We want a fibre laser welding cell for job shops that weld sheet-metal frames and boxes on two shifts. They run the machine themselves and pay for every repair, so wear parts and crash parts should change on site with hand tools. Picture a six-axis robot arm with a 1.5 kW wobble head, a fixture table in front of it, and a cabinet on wheels for the laser and its cooling. We'd build 200 a year. It has to sell at around €60,000, so it must cost less than €40,000 to make.

The arm carries 20 kg, on a standard ISO 9409-1-63-4-M6 flange, because they'll hang other tools on it too. Parts are up to 1.3 × 0.9 m and weigh up to 800 kg with their fixtures. The nozzle must get anywhere on them pointing straight down, and a seam should repeat within 0.1 mm. People load by hand, so put the table top 600 to 800 mm up. Their clamps fit 28 mm holes at 100 mm pitch. These shops move things around: arm and table have to stay aligned without floor anchors, on at most 1.9 × 2.3 m, and the whole cell should stay under 2 t. The cabinet has to pass a 700 mm gap, and I want to see over it, so under 1.3 m.

Expect uneven floors, up to 35 °C and 60% humidity. The cabinet gets a 380 V three-phase outlet with neutral, 32 A. The robot controller and pendant come separately, with 200 V amplifiers. The buyer builds his own light-tight guard. Opening it must bar the beam but still let someone teach the arm.

## Design

**Load cases**

I take the 20 kg payload with its centre 80 mm beyond the flange and, for J4 to J6, 80 mm off its axis, the arm stretched level, and 10 kN on the table. Link masses are estimates: lower arm 35, elbow 30, forearm 14, wrist 4 kg.

**Design decisions**

1. **One platform under arm and table.** Anchoring them separately loses the alignment at every move. A 1,700 × 2,000 × 20 mm plate on nine levelling feet is meant to keep it. As the arm swings through upright, J2's peak of 3.1 kN m and 2.5 kN of inertia at 1.065 m tilt the platform with 5.7 kN m. Plate, table and pedestal hold 1,205 kg × 9.81 × 0.7 m = 8.3 kN m, so it needs no anchors. A 40 mm plate would add 534 kg and pass 2 t.

2. **The arm stands behind the table, its shoulder level with the working wrist.** An arm hung from a frame would block a crane over the table. With the focus on the table, the wrist centre is 700 + 323 + 95 = 1,118 mm up. A pedestal with its top 600 mm up puts the shoulder at 1,065, so almost the whole reach lies level. That reach is 150 + 770 + 805 = 1,725 mm. The table's far corner is 1,686 from J1, and the nozzle stands 184 ahead of the wrist, so the wrist goes out to 1,502.

3. **Drives sized by the stretched arm.**

| Axis | Needs at rest, N m | Rated / peak, N m |
|---|---|---|
| J1 | 0 | 870 / 2,450 |
| J2 | 950 | 1,110 / 3,060 |
| J3 | 300 | 395 / 1,000 |
| J4 | 39 | 81 / 240 |
| J5 | 39 | 52 / 107 |
| J6 | 16, payload 80 mm off axis | 33 / 73 |

   J2: (35 × 0.385 + 30 × 0.80 + 14 × 1.27 + 4 × 1.6 + 20 × 1.75) × 9.81 = 950. J1 turns about 150 kg m², and its gears and rotor count as some 78 more, so its peak gives 11 rad/s² and full speed in 0.3 s. The motors limit the rated torque of J1 to J4, the reducers that of J5 and J6. J4's roller bearing allows 580 N m. It sees 235 at rest. With the arm stretched and loaded, the full peak of J2 or J3 would put about 800 or more on it, so the controller is set to start or slow J2 there at no more than 7 rad/s², or J3 at 13. The masses beyond the bearing then add 39.3 × 7 = 275 or 20.8 × 13 = 270, and it sees 510. Started together, the two share the 275. J1 loads the bearing sideways, so there it is held to 5 rad/s²: that adds 42.9 × 5 = 215 at right angles, and with all three the bearing sees √(510² + 215²) = 553. J2 needs no balancer, which would be one more thing to wear.

4. **Wrist motors in the forearm.** A 400 W motor is 118 mm long and the fork's gap is 92, so it can't sit in the wrist. J5 and J6 are driven by belts, and J6 goes on through mitre gears in the J5 pivot. No motor lead crosses J5. Six axes use only three motor sizes, which keeps the owner's spares few.

5. **Iron up to the shoulder, aluminium beyond.** J2 has 160 N m to spare, which is 10 kg at 1.6 m. Lower arm, elbow, forearm and wrist are therefore A356. Base and turret hardly load a drive, so they are cast iron. All are sand cast: at 200 a year, die-casting tools of this size would eat the cost aim.

6. **J1 ends in a part that may break.** An overrun carries ½ × 150 × 3.32² = 830 J, plus an estimated 430 J in gears and rotor. A single-use damper takes 1,300 J. It rides on a shoe that slides in the base, which gives the full ±180°. J2 and J3 meet urethane buffers. J2's is too weak for full speed: the stretched arm brings ½ × 118 × 3.58² = 760 J, or 47 kN over the pad's whole 16 mm. Before release J2 needs a damper too, and J3's pad has to be worked out.

7. **A welded, ground table.** One large milled casting would cost more. Plate of 25 mm, ground to 24.5, gives 150 holes on top and three staggered rows in each side. Ribs 100 mm deep stiffen it. Under 10 kN spread evenly, each leg tube bears 2,500 N / 1,318 mm² = 2 MPa. The table is a datum, so it is phosphated and not painted.

8. **A head with its wear parts outside.** The 0.05 mm fibre, collimated at 60 mm and focused at 220, gives a 0.18 mm spot. Two scanner mirrors sweep it to bridge gaps. The protective window sits in a drawer on two screws, and the copper nozzle screws on.

9. **Fibre outside, motor cables inside.** The process conduit is 38 mm thick and its fibre wants bends of 200 mm. The sleeves through J3 and J4 have 23 mm bores. So the conduit hangs from a post on the elbow and is gripped just above the fibre socket. The harness runs through J1, J3 and J4, which are hollow, and passes J2 in a cable arm outside it.

10. **Two water temperatures.** At 35 °C and 60% the dew point is about 26 °C. Water of 25 °C would lie a degree under it, so the tank's thermostat is set to 28 °C and the source is one that takes water that warm. A 500 W heater with its own thermostat brings the head's branch to about 30 °C so that the optics stay dry.

11. **Two safety relays.** The stop button drops laser power and drives. The guard opens a second relay, which bars the beam and calls the controller's safeguard stop. The source stays powered, and the arm can be taught on the pendant's enabling switch.

**Making**

- Platform, pedestal, table, cabinet: laser-cut steel and sawn tube, folded and welded where needed. The table is ground, drilled and reamed after welding.
- Arm castings: milled and drilled, the turret ring also turned.
- Spur gears: 16MnCr5, hobbed, case hardened, honed by a gear shop.
- Shafts, sleeves, flanges: turned C45.
- Head blocks: milled 6061-T6, anodised.
- Bought: motors with brakes and absolute encoders, reducers, bearings, belts, mitre gears, optics, source, chiller units, switchgear.

**Assembly**

1. Fit feet, pedestal, legs and table to the plate.
2. Bolt down the base on a dowel and a diamond pin. Add stop shoe, J1 reducer, turret ring, gear, turret and J1 motor.
3. Fit J2, the lower arm and the cable arm.
4. Build elbow and forearm on the bench. Bolt the elbow to the lower arm, then the forearm to the elbow.
5. Lay in and clamp the harness, fill the grease, close the covers.
6. Build the head in clean air and bolt it on.
7. Fill the cabinet, pipe it through its open sides, and hang the side panels last.
8. Lay conduit and earth straps, prove the safety circuits, zero the axes and set the limits of J1, J2 and J3 in the controller.

**Check against the brief**

- 20 kg: met at rest on every axis. Not shown for starts with the arm stretched: under the controller's limits J4's bearing sees 553 of its 580 N m, but on estimated masses. The links must be weighed and the limits lowered to suit, and stops by the brakes, which ignore those limits, worked out.
- Flange and clamp holes: met, four M6 on 63 mm, and 28 mm at 100 mm pitch.
- Part size: met, on 1.5 × 1.0 m.
- Nozzle anywhere, straight down: reach met at the far corners, 1,502 of 1,725 mm. Near the arm the head must be turned round. The conduit's travel over the whole table is to be tested.
- 800 kg: legs met, 8 of 235 MPa even with all 10 kN on one; the top's sag to be tested.
- Seam within 0.1 mm: to be tested.
- Table height: met, 700 mm.
- Platform size: met, 1.7 × 2.0 m. No anchors: met, 5.7 against 8.3 kN m. Alignment after a move: to be tested.
- Uneven floors: met for the platform, on its levelling feet; missed for the cabinet, by its castors' load. The brakes on the two front ones suffice: on a fall of 2% its 250 kg pull with 49 N. Should one front wheel hang free, the other bears about half the weight and holds 245 N at a friction of 0.2. But that half is 125 kg, and the castors are made for 90. Before release all four must be changed for ones of the same size that carry 150 kg.
- Under 2 t: met by estimate, 1,690 kg.
- Cabinet: met, 656 mm wide with the brake pedals turned out and 1,166 high.
- 32 A outlet: met, 9 + 14 = 23 A on the busiest phase. The cabinet's own breakers, of 25 and 16 A, have only 2 A in hand each; their derating in the cabinet's heat has to be worked out.
- 35 °C and 60%: water of 28 °C at the source and about 30 °C at the head lies over the dew point of 26 °C, but only if the tank's thermostat swings by less than 2 K, which is to be tested.
- Cooling: source 3.5, pump 0.4 and the heater's full 0.5 kW make 4.4, against 4.5. That is thin, and to be tested hot; if it falls short, compressor and condenser must grow.
- Guard: met for the beam, by the source's own interlock. Teaching depends on the separate controller and is to be tested with it.
- Site repairs: met for window, nozzle and wrist belts. J4's belt runs round the leads of J5 and J6, so its change is to be tried. The J1 damper has only 3% of energy in hand, with the drive already cut, and its shoe reaches 6.5 mm under the turret ring, so changing it in place is to be tested. For a drive still pushing at its peak the stop is missed: 2,450 N m through the 0.237 rad of the damper's stroke add 580 J to the 1,260, which makes 1,840 against 1,300. Before release J1 needs a damper for at least that and a stop that bears its force. Both have still to be worked out, and the shock on J1's reducer with them. Reducers need a hoist besides hand tools; the buyer has to be asked about that.
- Two shifts: the life of reducers, belts and harness has still to be worked out.
- Under €40,000: not costed; all parts must be priced before release. Sand castings, the ground weldment and the shared motor sizes serve it.

The model doesn't yet have the stronger castors, nor the stronger J1 damper and its stop, nor a damper for J2.

design.py (build123d, millimetres) builds the pieces and their assembly, and ends with product, the parts list, where each made piece names the folder of its shop programs. Its other words: bodies: what moves as one, the first standing still; joins: how the copies of a body hold; joints: a tree, each at 0 in the pose drawn; stops: copies that meet at the end of a range; couples: gears, screws, belts and cables; followers: pushed along until they touch; cables: drawn only; order: each copy with the way it comes from, and how far; show: about six seconds of the product at work; beside: lies by the product; pushed: stays until it is moved on; carries: the load of its use; yearly: how many are made in a year; spec: the ratings, loads, sizes and flows of such a product; drives: what moves each axis; tools: tool points with their payload; tolerances: datums, sizes and fits that matter, by piece. Part 1 of 7:

FILE: design.py
"""Fibre laser welding cell: a 20 kg six-axis arm with a wobble head, a fixture table and the laser cabinet."""

import math
from bisect import bisect
from functools import cache
from itertools import accumulate
from typing import NamedTuple

from build123d import *


# ---------------------------------------------------------------- features and drawing aids

CENTRE = [(0, 0)]
DRAFT = math.tan(math.radians(1.2))
STOCK = 3  # on the machined faces of castings
PITCH = {3: 0.5, 4: 0.7, 5: 0.8, 6: 1, 8: 1.25, 10: 1.5, 12: 1.75, 16: 2, 20: 2.5}
CLEARANCE = {3: 3.4, 4: 4.5, 5: 5.5, 6: 6.6, 8: 9, 10: 11, 12: 13.5, 16: 18}
COUNTERBORE = {3: 6.5, 4: 8, 5: 10, 6: 11, 8: 15, 10: 18, 12: 20, 16: 26}
COUNTERSINK = {5: 11.4, 16: 34}
DRILL_POINT = 0.5 / math.tan(math.radians(70))
MARK_D = 3
DIAMOND_PLAY, DIAMOND_LAND, DIAMOND_SUNK = 0.04, 0.2, 0.8  # of a diamond pin's head: its play, the lands' share of its diameter, and how deep it starts. Its hole may lie 0.1 nearer to the pilot or further off
DIAMOND_GRIP = 0.03  # of its ground shank, in an H7 hole


class Bore(NamedTuple):
    """A round cut along an axis from its mouth to its floor. how: mill, fit, drill, tap or chamfer; cored: the hole that is there already; lead: its chamfer."""

    axis: str
    mouth: float
    floor: float
    d: float
    spots: list = CENTRE
    how: str = "mill"
    cored: float = 0
    lead: float = 0
    pitch: float = 0


class Pocket(NamedTuple):
    """A flat-bottomed cut inside the outline round some circles (u, v, radius). lead: its chamfer."""

    axis: str
    mouth: float
    floor: float
    circles: list
    lead: float = 0


class Screws(NamedTuple):
    """Like screws along an axis: the heads bear at head, and the thread begins at face. sunk: the counterbore's depth; through: the thickness of a plate that is tapped through; washer: its d and thickness."""

    axis: str
    head: float
    face: float
    spots: list
    size: int
    length: int
    sunk: float = 0
    through: float = 0
    kind: str = "ISO4762"
    washer: tuple = (0, 0)

    @property
    def out(self):
        return math.copysign(1, self.head - self.face)

    @property
    def seat(self):
        return self.head - self.out * self.washer[1]

    @property
    def depth(self):
        pitch = PITCH[self.size]
        return self.through + 2 * pitch if self.through else math.ceil(self.length - abs(self.head - self.face) + 1.5 * pitch)


class Dowels(NamedTuple):
    """Pins ISO 2338 that clock a joint: they cross its face with half their length in either piece. pilot: for a diamond pin, the spot that centres the joint"""

    axis: str
    face: float
    spots: list
    d: int
    length: int
    pilot: tuple = ()


class Strip(NamedTuple):
    """Folded sheet from start to end along an axis. Its outside runs through the points and turns left at each, with that inside radius."""

    points: list
    axis: str
    start: float
    end: float
    thickness: float
    radius: float


def at(axis, level, spot=(0, 0)):
    """The point at that level along an axis. A spot is (y, z) across X, (x, z) across Y and (x, y) across Z."""
    u, v = spot[:2]
    return Vector({"X": (level, u, v), "Y": (u, level, v), "Z": (u, v, level)}[axis])


def facing(axis, level, spot=(0, 0), way=1):
    """The place there whose z runs along the axis, or against it."""
    return Plane(at(axis, level, spot), x_dir=at(axis, 0, (1, 0)), z_dir=at(axis, way)).location


def polar(radius, angle, centre=(0, 0)):
    return (centre[0] + radius * math.cos(math.radians(angle)), centre[1] + radius * math.sin(math.radians(angle)))


def circle_of(count, d, start=0, centre=(0, 0)):
    return [polar(d / 2, start + 360 * k / count, centre) for k in range(count)]


def corners(width, height=None, centre=(0, 0)):
    return [(centre[0] + i * width / 2, centre[1] + j * (height or width) / 2) for i, j in ((-1, -1), (1, -1), (1, 1), (-1, 1))]


def grid(us, vs):
    return [(u, v) for u in us for v in vs]


def rounded_box(u0, u1, v0, v1, radius):
    return [(*spot, radius) for spot in corners(u1 - u0 - 2 * radius, v1 - v0 - 2 * radius, ((u0 + u1) / 2, (v0 + v1) / 2))]


def inset(circles, by):
    return [(u, v, r - by) for u, v, r in circles]


def belt(circles):
    """Each of these circles, listed anticlockwise, with the angles at which a belt round them meets and leaves it."""
    normals = [math.degrees(math.atan2(b[1] - a[1], b[0] - a[0]) - math.acos((a[2] - b[2]) / math.dist(a[:2], b[:2]))) for a, b in zip(circles, circles[1:] + circles[:1])]
    return [(circle, normals[k - 1], normals[k - 1] + (normals[k] - normals[k - 1]) % 360) for k, circle in enumerate(circles)]


def outline(circles, axis="Z", level=0):
    """The wire that such a belt makes."""
    if len(circles) == 1:
        return Wire.make_circle(circles[0][2], Plane(facing(axis, level, circles[0])))
    arcs = [[at(axis, level, polar(c[2], angle, c)) for angle in (start, (start + end) / 2, end)] for c, start, end in belt(circles)]
    return Wire([edge for arc, after in zip(arcs, arcs[1:] + arcs[:1]) for edge in (Edge.make_three_point_arc(*arc), Edge.make_line(arc[2], after[0]))])


def prism(circles, axis, start, end, mode=Mode.ADD):
    extrude(Face(outline(circles, axis, start)), end - start, dir=at(axis, 1), mode=mode)


def slab(points, axis, start, end, mode=Mode.ADD):
    extrude(Face(Wire.make_polygon([at(axis, start, p) for p in points])), end - start, dir=at(axis, 1), mode=mode)


def block(x, y, z, mode=Mode.ADD):
    slab([(x[0], y[0]), (x[1], y[0]), (x[1], y[1]), (x[0], y[1])], "Z", *z, mode)


def discs(d, axis, start, end, spots=CENTRE, mode=Mode.ADD):
    add([Solid.make_cylinder(d / 2, abs(end - start), Plane(facing(axis, min(start, end), s))) for s in spots], mode=mode)


def flowing(axis, sections, ruled=False, mode=Mode.ADD):
    """A loft through sections (level, circles)."""
    add(Solid.make_loft([outline(circles, axis, level) for level, circles in sections], ruled), mode=mode)


def drafted(circles, axis, parting, *ends, mode=Mode.ADD):
    """A prism that narrows by the draft from the parting to each end."""
    flowing(axis, [(level, inset(circles, abs(level - parting) * DRAFT)) for level in sorted((parting, *ends))], True, mode)


def lean_end(level, axis, place):
    """Gives a flat end its draft both ways from a parting at 0. The ridge runs along the axis; the end's level is a spot's first (0) or second (1) number."""
    way = math.copysign(1, level)
    points = [(level - way * 100 * DRAFT, -100), (level, 0), (level - way * 100 * DRAFT, 100), (level + way * 10, 100), (level + way * 10, -100)]
    slab([p[::-1] if place else p for p in points], axis, -100, 100, Mode.SUBTRACT)


def spun(profile, axis="Z", spot=(0, 0)):
    wire = Wire.make_polygon([at(axis, level, (spot[0] + r, spot[1])) for r, level in profile])
    return Solid.revolve(Face(wire), 360, Axis(at(axis, 0, spot), at(axis, 1)))


def lathe(profile, axis="Z", spot=(0, 0), mode=Mode.ADD):
    """Revolves a profile of (radius, level)."""
    add(spun(profile, axis, spot), mode=mode)


def stepped(start, outside, inside=(), edge=0.5, press_step=0.2):
    """The profile of a turned piece from start, by steps (d, up to) outside and inside, with its outer corners chamfered. A step up to a press fit is a taper."""
    way, profile = math.copysign(1, outside[-1][1] - start), []

    def chain(steps):
        befores = [(math.inf, start), *steps]
        return [(d / 2, level) for (last, begin), (d, end) in zip(befores, steps) for level in (begin + way * 2 * (abs(d - last) < press_step), end)]
    sharp = chain(outside) + chain(inside or [(0, outside[-1][1])])[::-1]
    for a, b, c in zip(sharp[-1:] + sharp, sharp, sharp[1:] + sharp[:1]):
        convex = way * ((b[0] - a[0]) * (c[1] - b[1]) - (b[1] - a[1]) * (c[0] - b[0])) > 0.5 * math.dist(a, b) * math.dist(b, c)
        cut_back = min(edge, 0.4 * math.dist(a, b), 0.4 * math.dist(b, c))
        profile += [tuple(q + (p - q) * cut_back / math.dist(n, b) for p, q in zip(n, b)) for n in (a, c)] if convex and b[0] and edge else [b]
    return profile


def thread(axis, mouth, depth, d, spots=CENTRE, pitch=0):
    """A tapped hole, with its drilled run-out."""
    pitch, way = pitch or PITCH[d], math.copysign(1, depth)
    return [Bore(axis, mouth, mouth + depth + way * 2 * pitch, d - pitch, spots, "drill" if d < 25 else "mill"), Bore(axis, mouth, mouth + depth, d, spots, "tap", pitch=pitch)]


def tapped(*sets):
    return [bore for s in sets for bore in thread(s.axis, s.face, -s.out * s.depth, s.size, s.spots)]


def tapped_as_cast(*sets):
    """In a drafted face, which stands up to 1 mm proud."""
    return [bore._replace(mouth=s.face + s.out) for s in sets for bore in tapped(s)]


def cleared(*sets):
    sunk = [Bore(s.axis, s.seat + s.out * s.sunk, s.seat, max(COUNTERBORE[s.size], s.washer[0] + 1), s.spots) for s in sets if s.sunk]
    return sunk + [Bore(s.axis, s.seat, s.face - s.out * 0.5, CLEARANCE[s.size], s.spots, "drill") for s in sets]


def reamed(pins, way, through=0, play=0):
    """The dowels' H7 holes in the piece on that side of the joint. through: its thickness, where they pass it. play: it takes up the scatter of a pair's pitch."""
    floor, pilot = pins.face + way * ((through or pins.length / 2) + 1), pins.d + play - 0.2
    return [Bore(pins.axis, pins.face, floor + way * 0.5, pilot, pins.spots, "drill"), Bore(pins.axis, pins.face, floor, pins.d + play, pins.spots, "fit", pilot)]


def zero_mark(axis, mouth, floor, spot):
    """One of two holes that stand in line across a joint at its zero: a gauge with two pins finds the motor's turn again"""
    return Bore(axis, mouth, floor, MARK_D, [spot], "drill")


def chamfered(axis, mouth, way, d, spots=CENTRE, lead=0.3):
    """The lead-in of a bore whose mouth looks that way."""
    return Bore(axis, mouth, mouth - way * 2, d, spots, "chamfer", lead=lead)


def countersunk(s, proud=0):
    """proud: how far a cast face may stand above the heads."""
    return [bore._replace(mouth=s.head + s.out * proud, lead=(COUNTERSINK[s.size] - bore.d) / 2 + proud) for bore in cleared(s)]


def notched(s, circles):
    """Holes whose counterbores open toward the nearest edge of that outline."""
    outward = lambda spot: max(range(360), key=lambda a: min((spot[0] - u) * math.cos(math.radians(a)) + (spot[1] - v) * math.sin(math.radians(a)) - r for u, v, r in circles))
    r = COUNTERBORE[s.size] / 2 + 0.2
    return [*(Pocket(s.axis, s.head + s.out * s.sunk, s.head, [(*spot, r), (*polar(12, outward(spot), spot), r)]) for spot in s.spots), *cleared(s._replace(sunk=0))]


def cut(features, place=Location()):
    """Takes bores and pockets, drawn at that place, out of the part that is being built, one after the other."""
    for f in features:
        if isinstance(f, Pocket):
            tools = [Solid.extrude(Face(outline(f.circles, f.axis, f.floor)), at(f.axis, f.mouth - f.floor))]
            if f.lead:
                tools.append(Solid.make_loft([outline(inset(f.circles, -f.lead), f.axis, f.mouth), outline(f.circles, f.axis, f.mouth - math.copysign(f.lead, f.mouth - f.floor))], True))
        else:
            r, way = f.d / 2, math.copysign(1, f.mouth - f.floor)
            mouth = [(r, f.mouth - way * f.lead), (r + f.lead, f.mouth)] if f.lead else [(r, f.mouth)]
            tools = [spun([(0, f.floor - way * f.d * DRILL_POINT * (f.how == "drill")), (r, f.floor), *mouth, (0, f.mouth)], f.axis, spot) for spot in f.spots]
        add([tool.moved(place) for tool in tools], mode=Mode.SUBTRACT)


def soften(part, axis, level, radius):
    """Rounds the outer edge of the flat face at that level."""
    faces = [f for f in part.faces().filter_by(Axis((0, 0, 0), at(axis, 1))) if abs(f.center().dot(at(axis, 1)) - level) < 1e-3]
    fillet(max(faces, key=lambda f: f.area).outer_wire().edges(), radius)


def folded(strip):
    points, axis, start, end, thickness, radius = strip
    path = [Vector(*p) for p in points]
    lefts = [Vector(-(b - a).Y, (b - a).X).normalized() for a, b in zip(path, path[1:])]
    sides = []
    for depth, r in ((0, radius + thickness), (thickness, radius)):
        marks = [path[0] + lefts[0] * depth]
        for p, m, n in zip(path[1:], lefts, lefts[1:]):
            middle = p + (m + n) * ((radius + thickness) / (1 + m.dot(n)))
            marks += [middle - m * r, middle - (m + n).normalized() * r, middle - n * r]
        sides.append([at(axis, start, (p.X, p.Y)) for p in (*marks, path[-1] + lefts[-1] * depth)])
    edges = [Edge.make_line(sides[0][k], sides[1][k]) for k in (0, -1)]
    for s in sides:
        edges += [Edge.make_line(*s[k:k + 2]) for k in range(0, len(s), 3)] + [Edge.make_three_point_arc(*s[k:k + 3]) for k in range(1, len(s) - 1, 3)]
    extrude(Face(Wire(edges)), end - start, dir=at(axis, 1))


def section(x, y0, y1, z0, z1, n, mid, slope):
    """The outline across X at x: y0 to y1 wide at height mid, z0 to z1 high. n: 2 an ellipse, 6 nearly square. Both halves lean in from mid by slope, the draft."""
    y, half, edges = (y0 + y1) / 2, (y1 - y0) / 2, []
    for high in (z1 - mid, z0 - mid):
        lean = min(slope * abs(high), 0.6 * half)
        turns = [k * math.pi / 400 for k in range(401)]
        rise = [abs(math.sin(t)) ** (2 / n) if 0 < k < 400 else 0 for k, t in enumerate(turns)]
        fine = [Vector(x, y + (half - lean * r) * math.copysign(abs(math.cos(t)) ** (2 / n), math.cos(t)), mid + high * r) for t, r in zip(turns, rise)]
        run = [0, *accumulate((b - a).length for a, b in zip(fine, fine[1:]))]
        spots = [(bisect(run, s := run[-1] * k / 12) - 1, s) for k in range(1, 12)]
        points = [fine[0], *(fine[i] + (fine[i + 1] - fine[i]) * ((s - run[i]) / (run[i + 1] - run[i])) for i, s in spots), fine[-1]]
        ways = [Vector(0, -lean, way * high).normalized() * (run[-1] / 12) for way in (1, -1)]
        edges.append(Edge.make_spline(points, ways, parameters=list(range(13)), scale=False))
    return Wire(edges)


def barrel(row, depth, lean=0.17):
    """Rows that close an end as a barrel about Z, whose lower side leans in and which narrows at its tip for draft."""
    x, y0, y1, z0, z1, n, mid = row
    shares = [(f, 1 - (1 - f) ** 4 * 1.3) for f in (0.12, 0.2, 0.3, 0.4, 0.5, 0.6, 0.7, 0.8, 0.87, 0.93, 0.97, 0.99, 1)]
    return [(x + depth * (1 - math.sqrt(1 - f * f)), y0 * f, y1 * f, mid + (z0 - mid - lean * depth * math.sqrt(1 - f * f)) * g, mid + (z1 - mid) * g, n, mid) for f, g in shares]


def even(rows):
    """Rows at even steps, on curves that pass through the given ones and never overshoot them."""
    steps = [math.hypot(b[0] - a[0], max(abs(v - u) for u, v in zip(a[1:5], b[1:5]))) for a, b in zip(rows, rows[1:])]
    rates = [[(v - u) / h for u, v in zip(a, b)] for a, b, h in zip(rows, rows[1:], steps)]
    slopes = [rates[0], *([2 * p * q / (p + q) if p * q > 0 else 0 for p, q in zip(a, b)] for a, b in zip(rates, rates[1:])), rates[-1]]
    out, count = [], min(max(round(sum(steps) / 20), 12), 40)
    for i in range(count):
        s, k = i * sum(steps) / (count - 1), 0
        while k < len(steps) - 1 and s > steps[k]:
            s, k = s - steps[k], k + 1
        t, h = s / steps[k], steps[k]
        out.append([(1 + 2 * t) * (1 - t) ** 2 * a + t * (1 - t) ** 2 * h * p + t * t * (3 - 2 * t) * b + t * t * (t - 1) * h * q for a, b, p, q in zip(rows[k], rows[k + 1], slopes[k], slopes[k + 1])])
    return out


def body(rows, mid=0, wall=0, round_end=0):
    """A smooth solid along X through rows (x, y0, y1, z0, z1, n), parted at z = mid. With wall: the room inside it. round_end: the radius of a barrel that closes the last row."""
    slope = lambda k, i: (rows[min(k + 1, len(rows) - 1)][i] - rows[max(k - 1, 0)][i]) / (rows[min(k + 1, len(rows) - 1)][0] - rows[max(k - 1, 0)][0])
    laid = [(r[0], *(r[i] + wall * math.hypot(1, slope(k, i)) * (1 if i % 2 else -1) for i in range(1, 5)), r[5], mid) for k, r in enumerate(rows)]
    if round_end:
        laid = laid[:-1] + barrel((laid[-1][0] - wall, *laid[-1][1:]), wall - round_end)[::-1]
    laid = even(laid)
    near = [(laid[max(k - 1, 0)], laid[min(k + 1, len(laid) - 1)]) for k in range(len(laid))]
    steep = [min(math.hypot(1, max(abs(b[1] - a[1]), abs(b[2] - a[2])) / (b[0] - a[0])), 4) for a, b in near]
    return Solid.make_loft([section(*r, math.tan(math.radians(1.5)) * s) for r, s in zip(laid, steep)])


def machined(pattern, cores, features):
    """A casting as it leaves the mill."""
    with BuildPart() as piece:
        add(pattern)
        for core in cores:
            add(core, mode=Mode.SUBTRACT)
        cut(features)
    return piece.part


def milled(size, features):
    with BuildPart() as piece:
        block(*size)
        cut(features)
    return piece.part


def turned(profile, axis="Z", features=()):
    with BuildPart() as piece:
        lathe(profile, axis)
        if features:
            cut(features)
    return piece.part


# ---------------------------------------------------------------- the arm's skeleton

J1_Y, MOUNT_Z = 1010, 600
SHOULDER_OFFSET, SHOULDER_HEIGHT = 150, 465
LOWER_ARM, FOREARM, WRIST = 770, 805, 95
J2_ANGLE, J3_ANGLE, J4_ANGLE, J5_ANGLE = 17.5, 103.5, -3, 59
J2_SPOT = (-SHOULDER_OFFSET, SHOULDER_HEIGHT)

# Each link's pieces are drawn in its frame. From the lower arm on, X runs along the link and Z along the pitch axes.
WORLD = Location()
ON_BASE = Pos(0, J1_Y, MOUNT_Z)
ON_ARM = ON_BASE * Plane(at("X", 0, J2_SPOT), x_dir=(0, 0, 1), z_dir=(1, 0, 0)).location * Rot(Z=J2_ANGLE)
ON_ELBOW = ON_ARM * Pos(LOWER_ARM, 0, 0) * Rot(Z=J3_ANGLE)
ON_FOREARM = ON_ELBOW * Rot(X=J4_ANGLE)
ON_WRIST = ON_FOREARM * Pos(FOREARM, 0, 0) * Rot(Z=J5_ANGLE)
ON_HEAD = ON_WRIST * Plane((WRIST, 0, 0), x_dir=(0, 0, 1), z_dir=(-1, 0, 0)).location
ON_CABINET = Pos(-1475, -465, 0)


# ---------------------------------------------------------------- servo motors inside


class Servo(NamedTuple):
    """z = 0 is the flange's face and the shaft points up. Pairs are (d, length), but key is its width and the reach of its keyway from the axis."""

    frame: float
    flange: float
    length: float
    pilot: tuple
    bolt_circle: float
    bolt: int
    rotor: float
    journal: float
    shaft: tuple
    key: tuple
    end_thread: int
    brake: tuple
    encoder: tuple


BIG = Servo(130, 14, 190, (110, 4), 145, 8, 64, 30, (22, 22.5), (6, 13.8), 8, (112, 18), (78, 36))
MIDDLE = Servo(80, 8, 118, (70, 3), 90, 6, 40, 20, (16, 22.5), (5, 10.3), 6, (74, 26), (56, 20))
SMALL = Servo(60, 6, 78, (50, 3), 70, 4, 28, 16, (12, 10.5), (4, 7.8), 5, (56, 24), (48, 16))
SHAFT_SHOULDER, SHAFT_LEAD, PILOT_LEAD = 10, 0.8, 0.4
GUARD_T = 3
GUARD_SCREWS = Screws("Y", BIG.frame / 2 + GUARD_T, BIG.frame / 2, [(-12, -180), (12, -180)], 4, 8, kind="ISO7380")
GUARD_TOP = -BIG.length - BIG.brake[1] - BIG.encoder[1] - 10
GUARD = Strip([(10, GUARD_TOP), (GUARD_SCREWS.head, GUARD_TOP), (GUARD_SCREWS.head, -170)], "X", -22, 22, GUARD_T, 3)
END_WASHER = {8: (28, 3), 6: (22, 2), 5: (18, 2)}  # ISO 7094
END_SCREW = {8: 20, 6: 16, 5: 12}
MOTOR_SEAM, TIE_SCREW_SPOTS, ENCODER_PLUG = -130, corners(68, 114), (55, 0, -228)


def motor_bolts(servo, centre=(0, 0)):
    return circle_of(4, servo.bolt_circle, 45, centre)


def keyed_shaft(servo, start):
    r, end = servo.shaft[0] / 2, start + servo.shaft[1]
    lathe([(0, start), (r, start), (r, end - SHAFT_LEAD), (r - SHAFT_LEAD, end), (0, end)])
    block((0, servo.key[1] - 0.3), (-servo.key[0] / 2, servo.key[0] / 2), (start + 1, end - 1))
    discs(servo.end_thread, "Z", end, end - END_SCREW[servo.end_thread], mode=Mode.SUBTRACT)


def keyway(servo, start, end):
    block((0, servo.key[1]), (-servo.key[0] / 2, servo.key[0] / 2), (start, end), Mode.SUBTRACT)


def screw_heads(size, level, spots):
    """On the rear face of a bought unit."""
    discs(COUNTERBORE[size] - 1.5, "Z", level, level - size, spots)
    for spot in spots:
        slab(circle_of(6, 0.9 * size, 0, spot), "Z", level - size, level - size / 2, Mode.SUBTRACT)


def make_stator(servo):
    half, flute = servo.frame / 2, servo.bolt_circle / 2 / math.sqrt(2) - servo.bolt - 1
    with BuildPart() as piece:
        prism(rounded_box(-half, half, -half, half, servo.bolt), "Z", -servo.flange, 0)
        for a, b in ((half, flute), (flute, half)):
            prism(rounded_box(-a, a, -b, b, 2), "Z", -servo.length, -servo.flange)
        r, high = (servo.pilot[0] - 0.03) / 2, servo.pilot[1]
        lathe([(0, 0), (r, 0), (r, high - PILOT_LEAD), (r - PILOT_LEAD, high), (0, high)])
        if servo is BIG:  # the power socket, the seam before the rear shield, and the heads of its tie screws
            block((-16, 16), (-half - 30, -half), (-servo.length + 35, -servo.length + 70))
            with BuildSketch(Plane.XY.offset(MOTOR_SEAM)) as seam:
                Rectangle(servo.frame, servo.frame)
                for a, b in ((half, flute), (flute, half)):
                    RectangleRounded(2 * a - 1, 2 * b - 1, 1.5, mode=Mode.SUBTRACT)
            extrude(seam.sketch, -0.8, mode=Mode.SUBTRACT)
            screw_heads(5, -servo.length, TIE_SCREW_SPOTS)
        else:  # a slim keyed plug, which passes the cable sleeves
            block((-7, 7), (-half - 9, -half), (-servo.length + 8, -servo.length + 24))
        if servo is BIG:
            cut(carrier_holes(GUARD_SCREWS))
        discs(CLEARANCE[servo.bolt], "Z", -servo.flange, 0, motor_bolts(servo), Mode.SUBTRACT)
        lathe(stepped(-servo.length, [(servo.journal, -servo.length + 12), (servo.rotor + 1, -14), (servo.journal, servo.pilot[1])], edge=0), mode=Mode.SUBTRACT)
    return piece.part


def make_rotor(servo):
    tail = -servo.length - servo.brake[1]
    with BuildPart() as piece:
        lathe(stepped(tail - 8, [(8, tail), (servo.journal - 0.06, -servo.length + 12.1), (servo.rotor, -14.1), (servo.journal - 0.06, SHAFT_SHOULDER)], edge=0))
        keyed_shaft(servo, SHAFT_SHOULDER)
    return piece.part


def make_power_plug():
    """The hood of a large motor's plug, with its locking lever and its gland."""
    y, socket = -BIG.frame / 2 - 17, -BIG.length + 35
    with BuildPart() as piece:
        prism(rounded_box(-13, 13, y - 11, y + 11, 4), "Z", socket - 40, socket)
        for way in (1, -1):
            prism([(y, socket - 6, 4), (y - 4, socket - 24, 3)], "X", way * 13, way * 14.5)
        lathe(stepped(socket - 40, [(20, socket - 52), (17, socket - 60)], edge=1), spot=(0, y))
        slab(circle_of(6, 25, 0, (0, y)), "Z", socket - 50, socket - 43)
    return piece.part


def make_brake(servo):
    end = -servo.length - servo.brake[1]
    with BuildPart() as piece:
        lathe(stepped(-servo.length, [(servo.brake[0], end)], [(servo.journal + 1, end)], 2))
        if servo is BIG:
            screw_heads(4, end, circle_of(6, 98, 30))
    return piece.part


def make_encoder(servo):
    start = -servo.length - servo.brake[1]
    end = start - servo.encoder[1]
    with BuildPart() as piece:
        lathe(stepped(start, [(servo.encoder[0] + 8, start - 4), (servo.encoder[0], end)], [(10, start - 9), (0, end)], 2))
        if servo is BIG:
            reach, y, z = ENCODER_PLUG
            prism(rounded_box(y - 11, y + 11, z - 10, z + 10, 3), "X", servo.encoder[0] / 2 - 3, reach - 10)
            lathe(stepped(reach - 10, [(15, reach)], edge=1), "X", (y, z))
    return piece.part


def make_encoder_guard():
    with BuildPart() as piece:
        folded(GUARD)
        discs(CLEARANCE[4], "Y", GUARD_SCREWS.face, GUARD_SCREWS.head, GUARD_SCREWS.spots, Mode.SUBTRACT)
    return piece.part


def make_end_washer(size):
    d, thickness = END_WASHER[size]
    return turned(stepped(0, [(d, thickness)], [(CLEARANCE[size], thickness)], 0))


def shaft_end(servo):
    """Level of the end washer above the shaft's shoulder."""
    return servo.shaft[1] + 0.5


def end_screw(servo):
    return Screws("Z", shaft_end(servo) + END_WASHER[servo.end_thread][1], servo.shaft[1], CENTRE, servo.end_thread, END_SCREW[servo.end_thread], kind="ISO4762" if servo is BIG else "ISO7380")


# ---------------------------------------------------------------- spur gears

BACKLASH, HONING_STOCK = 0.1, 0.04  # the teeth are honed after hardening, to grade 6 of ISO 1328: J1 meshes at up to 14 m/s


def spur_teeth(module, teeth, start, end):
    """Cuts 20 degree involute gaps, with a tooth on +x."""
    pitch, involute = module * teeth / 2, lambda a: math.tan(a) - a
    base, root, tip = pitch * math.cos(math.radians(20)), pitch - 1.25 * module, pitch + module
    half = lambda r: math.degrees((math.pi * module / 2 - BACKLASH) / 2 / pitch + involute(math.radians(20)) - involute(math.acos(min(base / r, 1))))
    low = max(base, root)
    radii, edges = (low, (low + tip) / 2, tip + 0.2), []
    for k in range(teeth):
        a, b = 360 * k / teeth, 360 * (k + 1) / teeth
        point = lambda r, angle: at("Z", start, polar(r, angle))
        rising, falling = [point(r, a - half(r)) for r in radii], [point(r, a + half(r)) for r in radii]
        floor = [point(root, a + half(low)), point(root, b - half(low))]
        edges += [Edge.make_three_point_arc(*rising), Edge.make_line(rising[2], falling[2]), Edge.make_three_point_arc(*falling), Edge.make_line(*floor)]
        if low > root:
            edges += [Edge.make_line(falling[0], floor[0]), Edge.make_line(floor[1], point(low, b - half(low)))]
    extrude(Face(Wire(edges)), end - start, dir=(0, 0, 1), mode=Mode.INTERSECT)


def tip_diameter(module, teeth):
    return module * (teeth + 2)


# ---------------------------------------------------------------- base and J1

BASE_TOP, BASE_BOX_TOP, BASE_BACK, FOOT_TOP = 145, 190, 255, 22
BASE_BOLTS = Screws("Z", FOOT_TOP + 3, 0, corners(276), 16, 50, through=25)
BASE_SKIRT = [(-STOCK, 152), (12, 150), (30, 140), (60, 132), (100, 128), (BASE_TOP + STOCK, 125)]  # level, radius
BASE_FOOT = [(FOOT_TOP + 2, 195, 30, 62), (38, 163, 29, 56), (60, 124, 27, 46), (96, 98, 24, 34)]  # level, reach, radius of toe and heel
BASE_BOX = [(-110, 106, 24), (110, 106, 24), (140, 190, 20), (140, BASE_BACK - 15, 20), (-140, BASE_BACK - 15, 20), (-140, 190, 20)]
J1_PILOT, J1_FLANGE, J1_FLANGE_TOP, J1_CARRIER, J1_INPUT, J1_HOLLOW = 199, 250, 157, 172, 88, 50
RING_BOTTOM, RING_TOP, RING_D = 200, 222, 285
RING_DEPTH, RING_ROOM, J1_CARRIER_RING = 1.5, 5.4, 156  # seats of O-rings
# A reducer's grease ways cross the fit of its case between two O-rings; the inner one lies in the case's end, which stops just short of a shoulder
J1_CASE_END, J1_END_RING, END_GAP = 120, 178, 0.1
J1_CASE_SCREWS = Screws("Z", J1_FLANGE_TOP, BASE_TOP, circle_of(16, 230, 11.25), 10, 30)
J1_CARRIER_SCREWS = Screws("Z", RING_TOP - 10.5, RING_BOTTOM + 2, circle_of(12, 140), 10, 25, sunk=10.5)
PLUG_WINDOW = rounded_box(-110, 110, 35, 155, 12)
PLUG_PLATE = rounded_box(-130, 130, 15, 175, 8)
PLUG_PLATE_T = 4
PLUG_PLATE_SCREWS = Screws("Y", BASE_BACK + PLUG_PLATE_T, BASE_BACK, grid((-120, 0, 120), (25, 165)), 5, 12)
SOCKET_SPOT, SOCKET_D = (75, 66), 40  # for the encoders
POWER_SPOT, POWER_FLANGE, POWER_CUTOUT = (-35, 60), (140, 43), (112, 35)  # a heavy-duty housing of size 24B for motors, brakes and earth
POWER_HOLES = corners(130, 32)
POWER_SCREWS = Screws("Y", BASE_BACK + PLUG_PLATE_T + 4, BASE_BACK + PLUG_PLATE_T, [(POWER_SPOT[0] + u, POWER_SPOT[1] + v) for u, v in POWER_HOLES], 4, 10, through=PLUG_PLATE_T)
EARTH_STACK_T = 2.6  # ring terminal, toothed washer and washer
BASE_EARTH_SCREWS = [Screws("Y", 177 + EARTH_STACK_T, 177, [(75, 125)], 5, 10),  # inside, for the power socket's earth core
                     Screws("Z", BASE_BOX_TOP - 1 + EARTH_STACK_T, BASE_BOX_TOP - 1, [(130, 225)], 5, 10, through=10)]  # outside, for the strap to the pedestal
# A clamp under the roof of the cable way grips both looms, so that J1's twist and pull don't reach the sockets' contacts
CABLE_WAY_ROOF, LOOM_Z, LOOM_D, LOOMS_APART = 98, 60, 20, 30
BASE_CLAMP_Y, BASE_CLAMP_FOOT, BASE_CLAMP_HOLES = 160, (14, 90, 4), [(0, -38), (0, 38)]
BASE_CLAMP_SCREWS = Screws("Z", CABLE_WAY_ROOF - BASE_CLAMP_FOOT[2], CABLE_WAY_ROOF, [(v, BASE_CLAMP_Y) for _, v in BASE_CLAMP_HOLES], 4, 12)
BASE_DOWELS = Dowels("Z", 0, [(-139, 0), (139, 0)], 10, 24)
J1_DOWEL = Dowels("Z", J1_CARRIER_SCREWS.face, [polar(58, 15)], 8, 20, pilot=(0, 0))
J1_MARK = 125  # degrees
# The ring's lug pushes the stop pin, a shoe with a finger, along a slot in the base. Two degrees past 180 one of its dampers meets the slot's end.
# It bears the drive's peak; an overrun at full speed and reach crushes it, and it takes the energy of arm, payload, gears and rotor
STOP_TRAVEL, STOP_FLOOR, STOP_SHOE, STOP_PLAY = 34, 160, (52, 36, 36), 0.2
STOP_FINGER, FINGER_TIP, FINGER_UNDER, FINGER_ROOT = 28, 136, 174, 6.5
DAMPER, DAMPER_STROKE, DAMPER_SPOT, DAMPER_STUD = (34, 60), 36, (180, 180), (8, 10)
SHOE_Y = (DAMPER_SPOT[0] - STOP_SHOE[1] / 2, DAMPER_SPOT[0] + STOP_SHOE[1] / 2)
SLOT_END, FINGER_REACH = STOP_TRAVEL + STOP_SHOE[0] / 2 + DAMPER[1], STOP_TRAVEL + DAMPER_STROKE + STOP_FINGER / 2 + FINGER_ROOT + 2
STOP_SLOT = [Pocket("Z", BASE_BOX_TOP + 1, FINGER_UNDER - 2, rounded_box(-FINGER_REACH, FINGER_REACH, FINGER_TIP - 6, DAMPER_SPOT[0], 8.5)),
             Pocket("Z", BASE_BOX_TOP + 1, STOP_FLOOR, rounded_box(-SLOT_END, SLOT_END, SHOE_Y[0] - STOP_PLAY, SHOE_Y[1] + STOP_PLAY, 8.5))]
GREASE_PLUG_Z, GREASE_WAY, DATUM_Y = 123, 5, -156
FIXTURE_SPOTS = [(-100, 215), (100, 215)]  # tapped to hold it on the mill, then plugged


def ring_seat(axis, face, way, pilot, spots=CENTRE):
    """The step round a pilot in which an O-ring of 2 mm cord is squeezed."""
    return Bore(axis, face, face - way * RING_DEPTH, pilot + RING_ROOM, spots, cored=pilot - 1)


BASE_BOLT_HOLES = Bore("Z", FOOT_TOP + 1, -1, CLEARANCE[16], BASE_BOLTS.spots, "drill")
BASE_CUTS = [
    Pocket("Z", -STOCK - 1, 0, rounded_box(-190, 190, -190, 280, 25)),
    Bore("Z", BASE_TOP + STOCK + 1, BASE_TOP, J1_FLANGE + 6, cored=J1_PILOT - 10),
    Bore("Z", BASE_TOP, J1_CASE_END - END_GAP, J1_PILOT, how="fit", cored=J1_END_RING - 12),
    ring_seat("Z", BASE_TOP, 1, J1_PILOT),
    Bore("Z", 62, FOOT_TOP, 36, BASE_BOLTS.spots[:2]),
    Bore("Z", FOOT_TOP + 6, FOOT_TOP, 36, BASE_BOLTS.spots[2:]),
    BASE_BOLT_HOLES,
    *tapped(J1_CASE_SCREWS),
    Pocket("Y", BASE_BACK + 7, BASE_BACK, rounded_box(-175, 175, -15, 205, 15)),
    Pocket("Y", BASE_BACK, BASE_BACK - 18, PLUG_WINDOW),
    *tapped(PLUG_PLATE_SCREWS),
    *reamed(BASE_DOWELS, 1),
    zero_mark("Z", BASE_BOX_TOP, BASE_BOX_TOP - 3, polar(170, J1_MARK)),
    *(Bore(s.axis, s.face + 4, s.face, 14, s.spots) for s in BASE_EARTH_SCREWS),  # bare spot faces
]
BASE_EARTH_HOLES = tapped(*BASE_EARTH_SCREWS)
BASE_DRILLED = [*thread("Y", -127, 12, 10, [(0, GREASE_PLUG_Z)], 1), Bore("Y", -127, -95, GREASE_WAY, [(0, GREASE_PLUG_Z)], "drill"),
                *thread("Y", DATUM_Y, 10, 6, [(-14, 11), (14, 11)]), *thread("Z", BASE_BOX_TOP, -14, 8, FIXTURE_SPOTS), *tapped_as_cast(BASE_CLAMP_SCREWS)]


def relief_for_turret():
    """The room above the base in which the reducer's screws stand and the stop lug turns."""
    lathe([(0, BASE_TOP + STOCK), (131, BASE_TOP + STOCK), (132, 170), (158, 170), (159, BASE_BOX_TOP + 5), (0, BASE_BOX_TOP + 5)], mode=Mode.SUBTRACT)


@cache
def base_pattern():
    with BuildPart() as pattern:
        drafted(BASE_BOX, "Z", -STOCK, BASE_BOX_TOP)
        soften(pattern, "Z", BASE_BOX_TOP, 6)
        relief_for_turret()
        for spot in BASE_BOLTS.spots[2:]:
            lathe([(0, FOOT_TOP + 2), (26, FOOT_TOP + 2), (30, BASE_BOX_TOP + 5), (0, BASE_BOX_TOP + 5)], spot=spot, mode=Mode.SUBTRACT)
        with BuildSketch(Plane.XZ):
            with BuildLine():
                skirt = Spline([(r, level) for level, r in BASE_SKIRT])
                Polyline(skirt @ 1, (0, BASE_SKIRT[-1][0]), (0, -STOCK), skirt @ 0)
            make_face()
        revolve(axis=Axis.Z)
        for angle in (45, 135, 225, 315):
            sections = [(level, [(*polar(reach, angle), toe), (*polar(80, angle), heel)]) for level, reach, toe, heel in BASE_FOOT]
            drafted(inset(sections[0][1], -(FOOT_TOP + 2 + STOCK) * DRAFT), "Z", -STOCK, FOOT_TOP + 2)
            if angle > 180:
                flowing("Z", sections)
        drafted(rounded_box(-26, 26, DATUM_Y - 0.3, -125, 6), "Z", -STOCK, 21)
    return pattern.part


@cache
def base_core():
    with BuildPart() as core:
        lip, shoulder = J1_END_RING / 2 - 4, J1_CASE_END + STOCK
        lathe([(0, -STOCK), (128, -STOCK), (119, 60), (116, 98), (106, 110), (lip, 110), (lip, shoulder), (J1_PILOT / 2 - 3, shoulder), (J1_PILOT / 2 - 4, BASE_TOP + STOCK + 20), (0, BASE_TOP + STOCK + 20)])
        drafted(rounded_box(-92, 92, 40, 200, 15), "Z", -STOCK, CABLE_WAY_ROOF)
        drafted(rounded_box(-146, 146, 176, BASE_BACK - 10, 15), "Z", -STOCK, BASE_BOX_TOP - 11)
        prism([(DAMPER_SPOT[0] - 20, STOP_FLOOR, 10), (SHOE_Y[1], STOP_FLOOR, 10), (SHOE_Y[1], BASE_BOX_TOP, 10), (DAMPER_SPOT[0] - 20, BASE_BOX_TOP, 10)], "X", -150, 150, Mode.SUBTRACT)  # the rib round the stop's slot
    return core.part


def make_base():
    return machined(base_pattern(), [base_core()], [*BASE_CUTS, *STOP_SLOT, *BASE_DRILLED, *BASE_EARTH_HOLES])


# The encoders' cell and its board ride on a lid of their own in the plug plate
CELL_LID_SPOT, CELL_LID, CELL_OPENING, CELL_LID_T = (-35, 124), (134, 64), (110, 44), 2
CELL_LID_Y = BASE_BACK + PLUG_PLATE_T
CELL_LID_SCREWS = Screws("Y", CELL_LID_Y + CELL_LID_T, CELL_LID_Y, corners(122, 50, CELL_LID_SPOT), 4, 8, through=PLUG_PLATE_T)
CELL_BOARD, CELL_BOARD_SPOT, CELL_BOARD_HOLES = (46, 38), (-64, CELL_LID_SPOT[1]), corners(38, 30)
CELL_BOARD_PLUGS, BOARD_CORNER = {"cell": (6, 8), "new cell": (-6, 8), "encoders": (0, -13)}, 2
CELL_BOARD_MOUNTS = [(CELL_BOARD_SPOT[0] + u, CELL_BOARD_SPOT[1] + v) for u, v in CELL_BOARD_HOLES]
CELL_SPACER_SCREWS = Screws("Y", CELL_LID_SCREWS.head, CELL_LID_Y, CELL_BOARD_MOUNTS, 3, 6)
CELL_BOARD_SCREWS = Screws("Y", CELL_LID_Y - 14 - 1.6, CELL_LID_Y - 14, CELL_BOARD_MOUNTS, 3, 6)
CELL, CELL_SPOT, CELL_LIFT = (26.2, 50), (-10, CELL_LID_SPOT[1]), 20  # ER26500
CELL_CLIP_HOLES = [(-7, 0), (7, 0)]
CELL_CLIP_SCREWS = CELL_SPACER_SCREWS._replace(spots=[(CELL_SPOT[0] + u, CELL_SPOT[1]) for u, _ in CELL_CLIP_HOLES])
PLUG_PLATE_DRILLED = tapped(POWER_SCREWS, CELL_LID_SCREWS)


def panel(size, radius, centre=(0, 0)):
    return rounded_box(centre[0] - size[0] / 2, centre[0] + size[0] / 2, centre[1] - size[1] / 2, centre[1] + size[1] / 2, radius)


def make_plug_plate():
    with BuildPart() as piece:
        prism(PLUG_PLATE, "Y", BASE_BACK, CELL_LID_Y)
        discs(SOCKET_D + 0.5, "Y", BASE_BACK, CELL_LID_Y, [SOCKET_SPOT], Mode.SUBTRACT)
        for size, spot in ((POWER_CUTOUT, POWER_SPOT), (CELL_OPENING, CELL_LID_SPOT)):
            prism(panel(size, 2, spot), "Y", BASE_BACK, CELL_LID_Y, Mode.SUBTRACT)
        cut(cleared(PLUG_PLATE_SCREWS) + PLUG_PLATE_DRILLED)
    return piece.part


def make_cell_lid():
    with BuildPart() as piece:
        prism(panel(CELL_LID, 5, CELL_LID_SPOT), "Y", CELL_LID_Y, CELL_LID_SCREWS.head)
        cut(cleared(CELL_LID_SCREWS, CELL_SPACER_SCREWS, CELL_CLIP_SCREWS))
    return piece.part


def make_cell():
    """It lies along x, as in its clip."""
    with BuildPart() as piece:
        lathe(stepped(-CELL[1] / 2, [(CELL[0], CELL[1] / 2)], edge=1), "X", (0, CELL_LIFT))
    return piece.part


def make_cell_clip():
    """x along the cell, z up from the lid."""
    with BuildPart() as piece:
        prism([(-8, 2, 2), (8, 2, 2), (0, CELL_LIFT, CELL[0] / 2 + 1.5)], "X", -12, 12)
        discs(CELL[0], "X", -12, 12, [(0, CELL_LIFT)], Mode.SUBTRACT)
        block((-12, 12), (-CELL[0], CELL[0]), (CELL_LIFT + 5, CELL_LIFT + CELL[0]), Mode.SUBTRACT)
        discs(3, "Z", 0, CELL_CLIP_SCREWS.depth, CELL_CLIP_HOLES, Mode.SUBTRACT)
    return piece.part


def make_power_socket():
    """z = 0 is the plate's face. Its contacts and locking levers are left out"""
    with BuildPart() as piece:
        prism(panel(POWER_FLANGE, 5), "Z", 0, 4)
        prism(panel((120, POWER_FLANGE[1]), 4), "Z", 4, 27)
        prism(panel((110, 34), 2), "Z", -16, 0)
        prism(panel((112, 35), 2), "Z", 12, 27, Mode.SUBTRACT)
        block((52, 56), (-2, 2), (12, 27))  # polarising key
        discs(CLEARANCE[4], "Z", 0, 4, POWER_HOLES, Mode.SUBTRACT)
    return piece.part


def make_board(size, holes):
    with BuildPart() as piece:
        prism(rounded_box(-size[0] / 2, size[0] / 2, -size[1] / 2, size[1] / 2, BOARD_CORNER), "Z", 0, 1.6)
        discs(3.2, "Z", 0, 1.6, holes, Mode.SUBTRACT)
    return piece.part


def make_cell_board():
    return make_board(CELL_BOARD, CELL_BOARD_HOLES)


def make_socket():
    with BuildPart() as piece:
        lathe(stepped(-16, [(SOCKET_D, 0), (50, 4), (42, 26)], [(0, 12), (34, 26)]))
        block((15, 18), (-2, 2), (12, 26))  # polarising key
    return piece.part


# Hollow cycloidal reducer of size 100C
def make_j1_case():
    port = Bore("Y", -J1_PILOT / 2, -J1_PILOT / 2 + 6, 4, [(0, GREASE_PLUG_Z)])
    with BuildPart() as piece:
        lathe(stepped(J1_CASE_END, [(J1_PILOT - 0.04, BASE_TOP), (J1_FLANGE, J1_FLANGE_TOP), (J1_PILOT, 196)], [(J1_CARRIER, 145), (J1_CARRIER + 12, 170), (J1_CARRIER, 196)]))
        end_groove("Z", J1_CASE_END, J1_END_RING)
        cut([*cleared(J1_CASE_SCREWS), port])
    return piece.part


def end_groove(axis, end, ring):
    floor = end - END_GAP + RING_DEPTH
    lathe(stepped(end, [(ring + RING_ROOM, floor)], [(ring, floor)], 0), axis, mode=Mode.SUBTRACT)


def carrier_holes(screws):
    return [Bore(screws.axis, screws.face, screws.face - screws.out * screws.depth, screws.size, screws.spots)]


def dowel_holes(pins, way):
    """Those of a bought unit."""
    return [Bore(pins.axis, pins.face, pins.face + way * pins.length / 2, pins.d, pins.spots)]


def make_j1_carrier():
    top = J1_CARRIER_SCREWS.face
    with BuildPart() as piece:
        lathe(stepped(122, [(J1_CARRIER - 0.06, 145.05), (J1_CARRIER + 11, 169.95), (J1_CARRIER - 0.06, top)], [(70, 140), (J1_INPUT + 4, 170), (J1_INPUT, top)]))
        lathe(stepped(top - RING_DEPTH, [(J1_CARRIER_RING + RING_ROOM, top)], [(J1_CARRIER_RING, top)], 0), mode=Mode.SUBTRACT)
        cut(carrier_holes(J1_CARRIER_SCREWS) + dowel_holes(J1_DOWEL, -1))
    return piece.part


J1_MODULE, J1_GEAR_TEETH, J1_PINION_TEETH, J1_GEAR_Z = 2, 118, 38, (234, 254)
J1_MOTOR_SPOT, J1_MOTOR_Z = (60, 144), 278
J1_MESH = math.degrees(math.atan2(J1_MOTOR_SPOT[1], J1_MOTOR_SPOT[0]))
J1_GEAR_SCREWS = Screws("Z", 246, 237, circle_of(6, 74), 5, 20)
J1_SLEEVE_D, J1_SEAL_D = 46, 58
J1_GEAR = stepped(J1_GEAR_Z[0], [(tip_diameter(J1_MODULE, J1_GEAR_TEETH), J1_GEAR_Z[1])], [(J1_INPUT, J1_GEAR_SCREWS.face), (J1_SEAL_D, J1_GEAR_SCREWS.head), (200, J1_GEAR_Z[1])])
J1_GEAR_SEATS = [(J1_INPUT, J1_GEAR_Z[0], J1_GEAR_SCREWS.face), (J1_SEAL_D, J1_GEAR_SCREWS.face, J1_GEAR_SCREWS.head)]
J1_PINION_FACE = (13, 35)
J1_PINION = stepped(0, [(44, J1_PINION_FACE[0]), (tip_diameter(J1_MODULE, J1_PINION_TEETH), J1_PINION_FACE[1])], [(BIG.shaft[0], shaft_end(BIG)), (31, J1_PINION_FACE[1])])
DECK_Z, J1_SLEEVE_BORE = (260, 274), 40
J1_SLEEVE_SEATS = [(J1_SLEEVE_D, 112, DECK_Z[0] - 4), (J1_SLEEVE_D + 0.06, DECK_Z[0], DECK_Z[1])]  # the lip seal's track, and the press fit
J1_SLEEVE = stepped(112, [(J1_SLEEVE_D, DECK_Z[0] - 4), (52, DECK_Z[0]), (J1_SLEEVE_SEATS[1][0], DECK_Z[1])], [(J1_SLEEVE_BORE, DECK_Z[1])], 1)
J1_GREASE_SPOTS, J1_GREASE_Z = [(105, -30), (-70, 85)], 269  # filler and vent of the gear room
TURRET_PILOT = 246
TURRET_SCREWS = Screws("Z", 256, RING_TOP, [polar(132.5, a) for a in (-52, -34, -16, 2, 20, 116, 132, 148, 230)], 8, 50, sunk=20, through=RING_TOP - RING_BOTTOM)
TURRET_DOWEL = Dowels("Z", RING_TOP, [polar(134, 190)], 6, 16)
LUG_CIRCLE, LUG_BAND, LUG_SPAN, LUG_T, LUG_NOSE = 236, 32, 56, 20, (30, 156)  # the span in degrees; the nose's width and reach
LUG_SEATS = circle_of(8, LUG_CIRCLE, 22.5)  # a second lug, with its own dowels, narrows J1 in steps of 45 degrees
LUG_DOWEL_SEATS = [polar(LUG_CIRCLE / 2, 45 * k + way * 13) for k in range(8) for way in (-1, 1)]
LUG_SCREWS = Screws("Z", RING_BOTTOM - LUG_T, RING_BOTTOM, LUG_SEATS[5:7], 10, 30)
LUG_DOWELS = Dowels("Z", RING_BOTTOM, LUG_DOWEL_SEATS[12:14], 12, 30)  # hardened; they take the stop's force
LUG_GRIP, LUG_PLAY = 0.03, 0.1  # the dowels are pressed into the lug's through holes, and slide into the ring's blind ones
LUG_DRILLED = cleared(LUG_SCREWS) + [bore._replace(d=bore.d - LUG_GRIP) if bore.how == "fit" else bore for bore in reamed(LUG_DOWELS, -1, LUG_T)]
TURRET_RING = stepped(RING_BOTTOM, [(RING_D, RING_TOP), (TURRET_PILOT - 0.12, RING_TOP + 4)], [(J1_CARRIER, J1_CARRIER_SCREWS.face), (J1_INPUT + 6, RING_TOP), (226, RING_TOP + 4)], 0.8)
TURRET_RING_CUTS = cleared(J1_CARRIER_SCREWS) + tapped(TURRET_SCREWS, LUG_SCREWS._replace(spots=LUG_SEATS)) + reamed(LUG_DOWELS._replace(spots=LUG_DOWEL_SEATS), 1, play=LUG_PLAY) + reamed(J1_DOWEL, 1) + reamed(TURRET_DOWEL, -1)
TURRET_RING_MARK = Rot(Z=J1_MARK), [zero_mark("X", RING_D / 2, RING_D / 2 - 3, (0, RING_BOTTOM + 8))]
STOP_PIN = ((-STOP_SHOE[0] / 2, STOP_SHOE[0] / 2), (FINGER_TIP, SHOE_Y[1]), (STOP_FLOOR, STOP_FLOOR + STOP_SHOE[2]))

STOP_PIN_CUTS = [
    Pocket("Z", STOP_FLOOR, FINGER_UNDER, rounded_box(-40, 40, FINGER_TIP - 10, SHOE_Y[0], FINGER_ROOT)),
    *(Pocket("Z", STOP_PIN[2][1], FINGER_UNDER - 0.5, rounded_box(*sorted((way * STOP_FINGER / 2, way * 40)), FINGER_TIP - 10, SHOE_Y[0], FINGER_ROOT)) for way in (1, -1)),
    *(bore for end in STOP_PIN[0] for bore in thread("X", end, -math.copysign(DAMPER_STUD[1] + 2, end), DAMPER_STUD[0], [DAMPER_SPOT])),
]


def make_j1_input():
    top = J1_GEAR_SCREWS.face
    return turned(stepped(124, [(69.94, 140.05), (J1_INPUT + 3, 169.95), (J1_INPUT - 0.04, top)], [(J1_HOLLOW, top)]), features=carrier_holes(J1_GEAR_SCREWS))


def make_j1_gear():
    with BuildPart() as piece:
        lathe(J1_GEAR)
        spur_teeth(J1_MODULE, J1_GEAR_TEETH, *J1_GEAR_Z)
        cut(cleared(J1_GEAR_SCREWS))
    return piece.part


def make_j1_pinion():
    with BuildPart() as piece:
        lathe(J1_PINION)
        spur_teeth(J1_MODULE, J1_PINION_TEETH, 0, J1_PINION_FACE[1])
        keyway(BIG, 0, shaft_end(BIG))
    return piece.part


def make_j1_sleeve():
    return turned(J1_SLEEVE)


def make_turret_ring():
    place, mark = TURRET_RING_MARK
    with BuildPart() as piece:
        lathe(TURRET_RING)
        cut(TURRET_RING_CUTS)
        cut(mark, place)
    return piece.part


def make_stop_pin():
    return milled(STOP_PIN, STOP_PIN_CUTS)


def make_damper():
    d, length = DAMPER
    return turned([(0, -DAMPER_STUD[1]), (DAMPER_STUD[0] / 2, -DAMPER_STUD[1]), (DAMPER_STUD[0] / 2, 0), (d / 2 - 1, 0), (d / 2, 4), (d / 2, length - 10), (9, length), (0, length)])


def make_stop_lug():
    width, reach = LUG_NOSE
    with BuildPart() as piece:
        with BuildSketch(Plane.XY.offset(LUG_SCREWS.head)) as blank:
            Circle((LUG_CIRCLE + LUG_BAND) / 2)
            Circle((LUG_CIRCLE - LUG_BAND) / 2, mode=Mode.SUBTRACT)
            Polygon((0, 0), *(polar(LUG_CIRCLE, 270 + way * LUG_SPAN / 2) for way in (-1, 1)), align=None, mode=Mode.INTERSECT)
            with Locations((0, -LUG_CIRCLE / 2)):
                Rectangle(width, reach - LUG_CIRCLE / 2, align=(Align.CENTER, Align.MAX))
            fillet(blank.vertices(), 3)
        extrude(amount=LUG_T)
        cut(LUG_DRILLED)
    return piece.part


def make_lip_seal(bore, d, width):
    return turned([(bore / 2, 1), (bore / 2 + 2, 0), (d / 2, 0), (d / 2, width), (d / 2 - 1.5, width), (d / 2 - 1.5, 2), (bore / 2 + 2, 2), (bore / 2 + 1, width - 1), (bore / 2, width - 1)])


# ---------------------------------------------------------------- turret and J2

TURRET_PARTING, TOWER_FACE, J2_SEAT, J2_MOTOR_X = -30, -55, -46, -18
J2_PILOT, J2_FLANGE, J2_CARRIER, J2_FACE = 188, 222, 160, -112
TOWER = [(-30, 140, 0), (-10, 135, 1), (10, 126, 2.5), (35, 118, 5), (70, 113, 9)]  # x, radius round J2, inset of the roots
TOWER_ROOTS = [(-118, 262, 30), (20, 280, 32)]
HOOD_RIM = [(7, 610), (60, 228)]  # x, z of the slanted rim
MOTOR_WELL = 200
CABLE_BOSS, CABLE_BOSS_X = [(-60, 284, 28), (24, 284, 28)], -140
CABLE_TUNNEL = [(-30, 287, 13), (-6, 287, 13)]
GLAND_SPOT, GLAND_X, GLAND_THREAD = (-112, 316), 64, 32
GLAND_PLATE_SCREWS = Screws("X", GLAND_X + 5, GLAND_X, corners(44, centre=GLAND_SPOT), 4, 12)
GLAND_WAY, GLAND_SLOT = 38, 10  # the motors' plugs pass the turret's hole; their cables are laid into the plate by its slot, and the split gland is closed round them
# A hand reaches the top of the J1 sleeve, the tunnel and the gland's hole by a window in the cable chamber
CHAMBER_X, CHAMBER_COVER = 54, [(-69, 290, 7), (14, 290, 7), (-6, 350, 7), (-69, 350, 7)]
CHAMBER_WINDOW = [(-54, 306, 11), (-6, 306, 11), (-16, 335, 11), (-54, 335, 11)]
CHAMBER_SCREWS = Screws("X", CHAMBER_X + 2, CHAMBER_X, [(y, z) for y, z, _ in CHAMBER_COVER], 4, 10, kind="ISO7380")
J2_CASE_SCREWS = Screws("X", J2_SEAT - 12, J2_SEAT, circle_of(16, 206, 11.25, J2_SPOT), 8, 25)
J2_MOTOR_SCREWS = Screws("X", J2_MOTOR_X + BIG.flange, J2_MOTOR_X, motor_bolts(BIG, J2_SPOT), 8, 25)
J1_MOTOR_SCREWS = Screws("Z", J1_MOTOR_Z + BIG.flange, J1_MOTOR_Z, motor_bolts(BIG, J1_MOTOR_SPOT), 8, 25)
CABLE_ARM_X = (-229, -201)
CABLE_ARM_SCREWS = Screws("X", -207, CABLE_BOSS_X, grid((-62, 26), (271, 297)), 8, 80, sunk=6)
CABLE_ARM_DOWELS = Dowels("X", CABLE_BOSS_X, grid((-62, 26), (284,)), 10, 24)
CABLE_ARM_PLAY = 0.05
J2_GREASE_SPOTS = [polar(80, a, J2_SPOT) for a in (90, 180)]  # vent and filler beside the motor
STOPPER_HOLES = [polar(131, a, J2_SPOT) for a in (106, 114, 122, 130, 226, 234)]
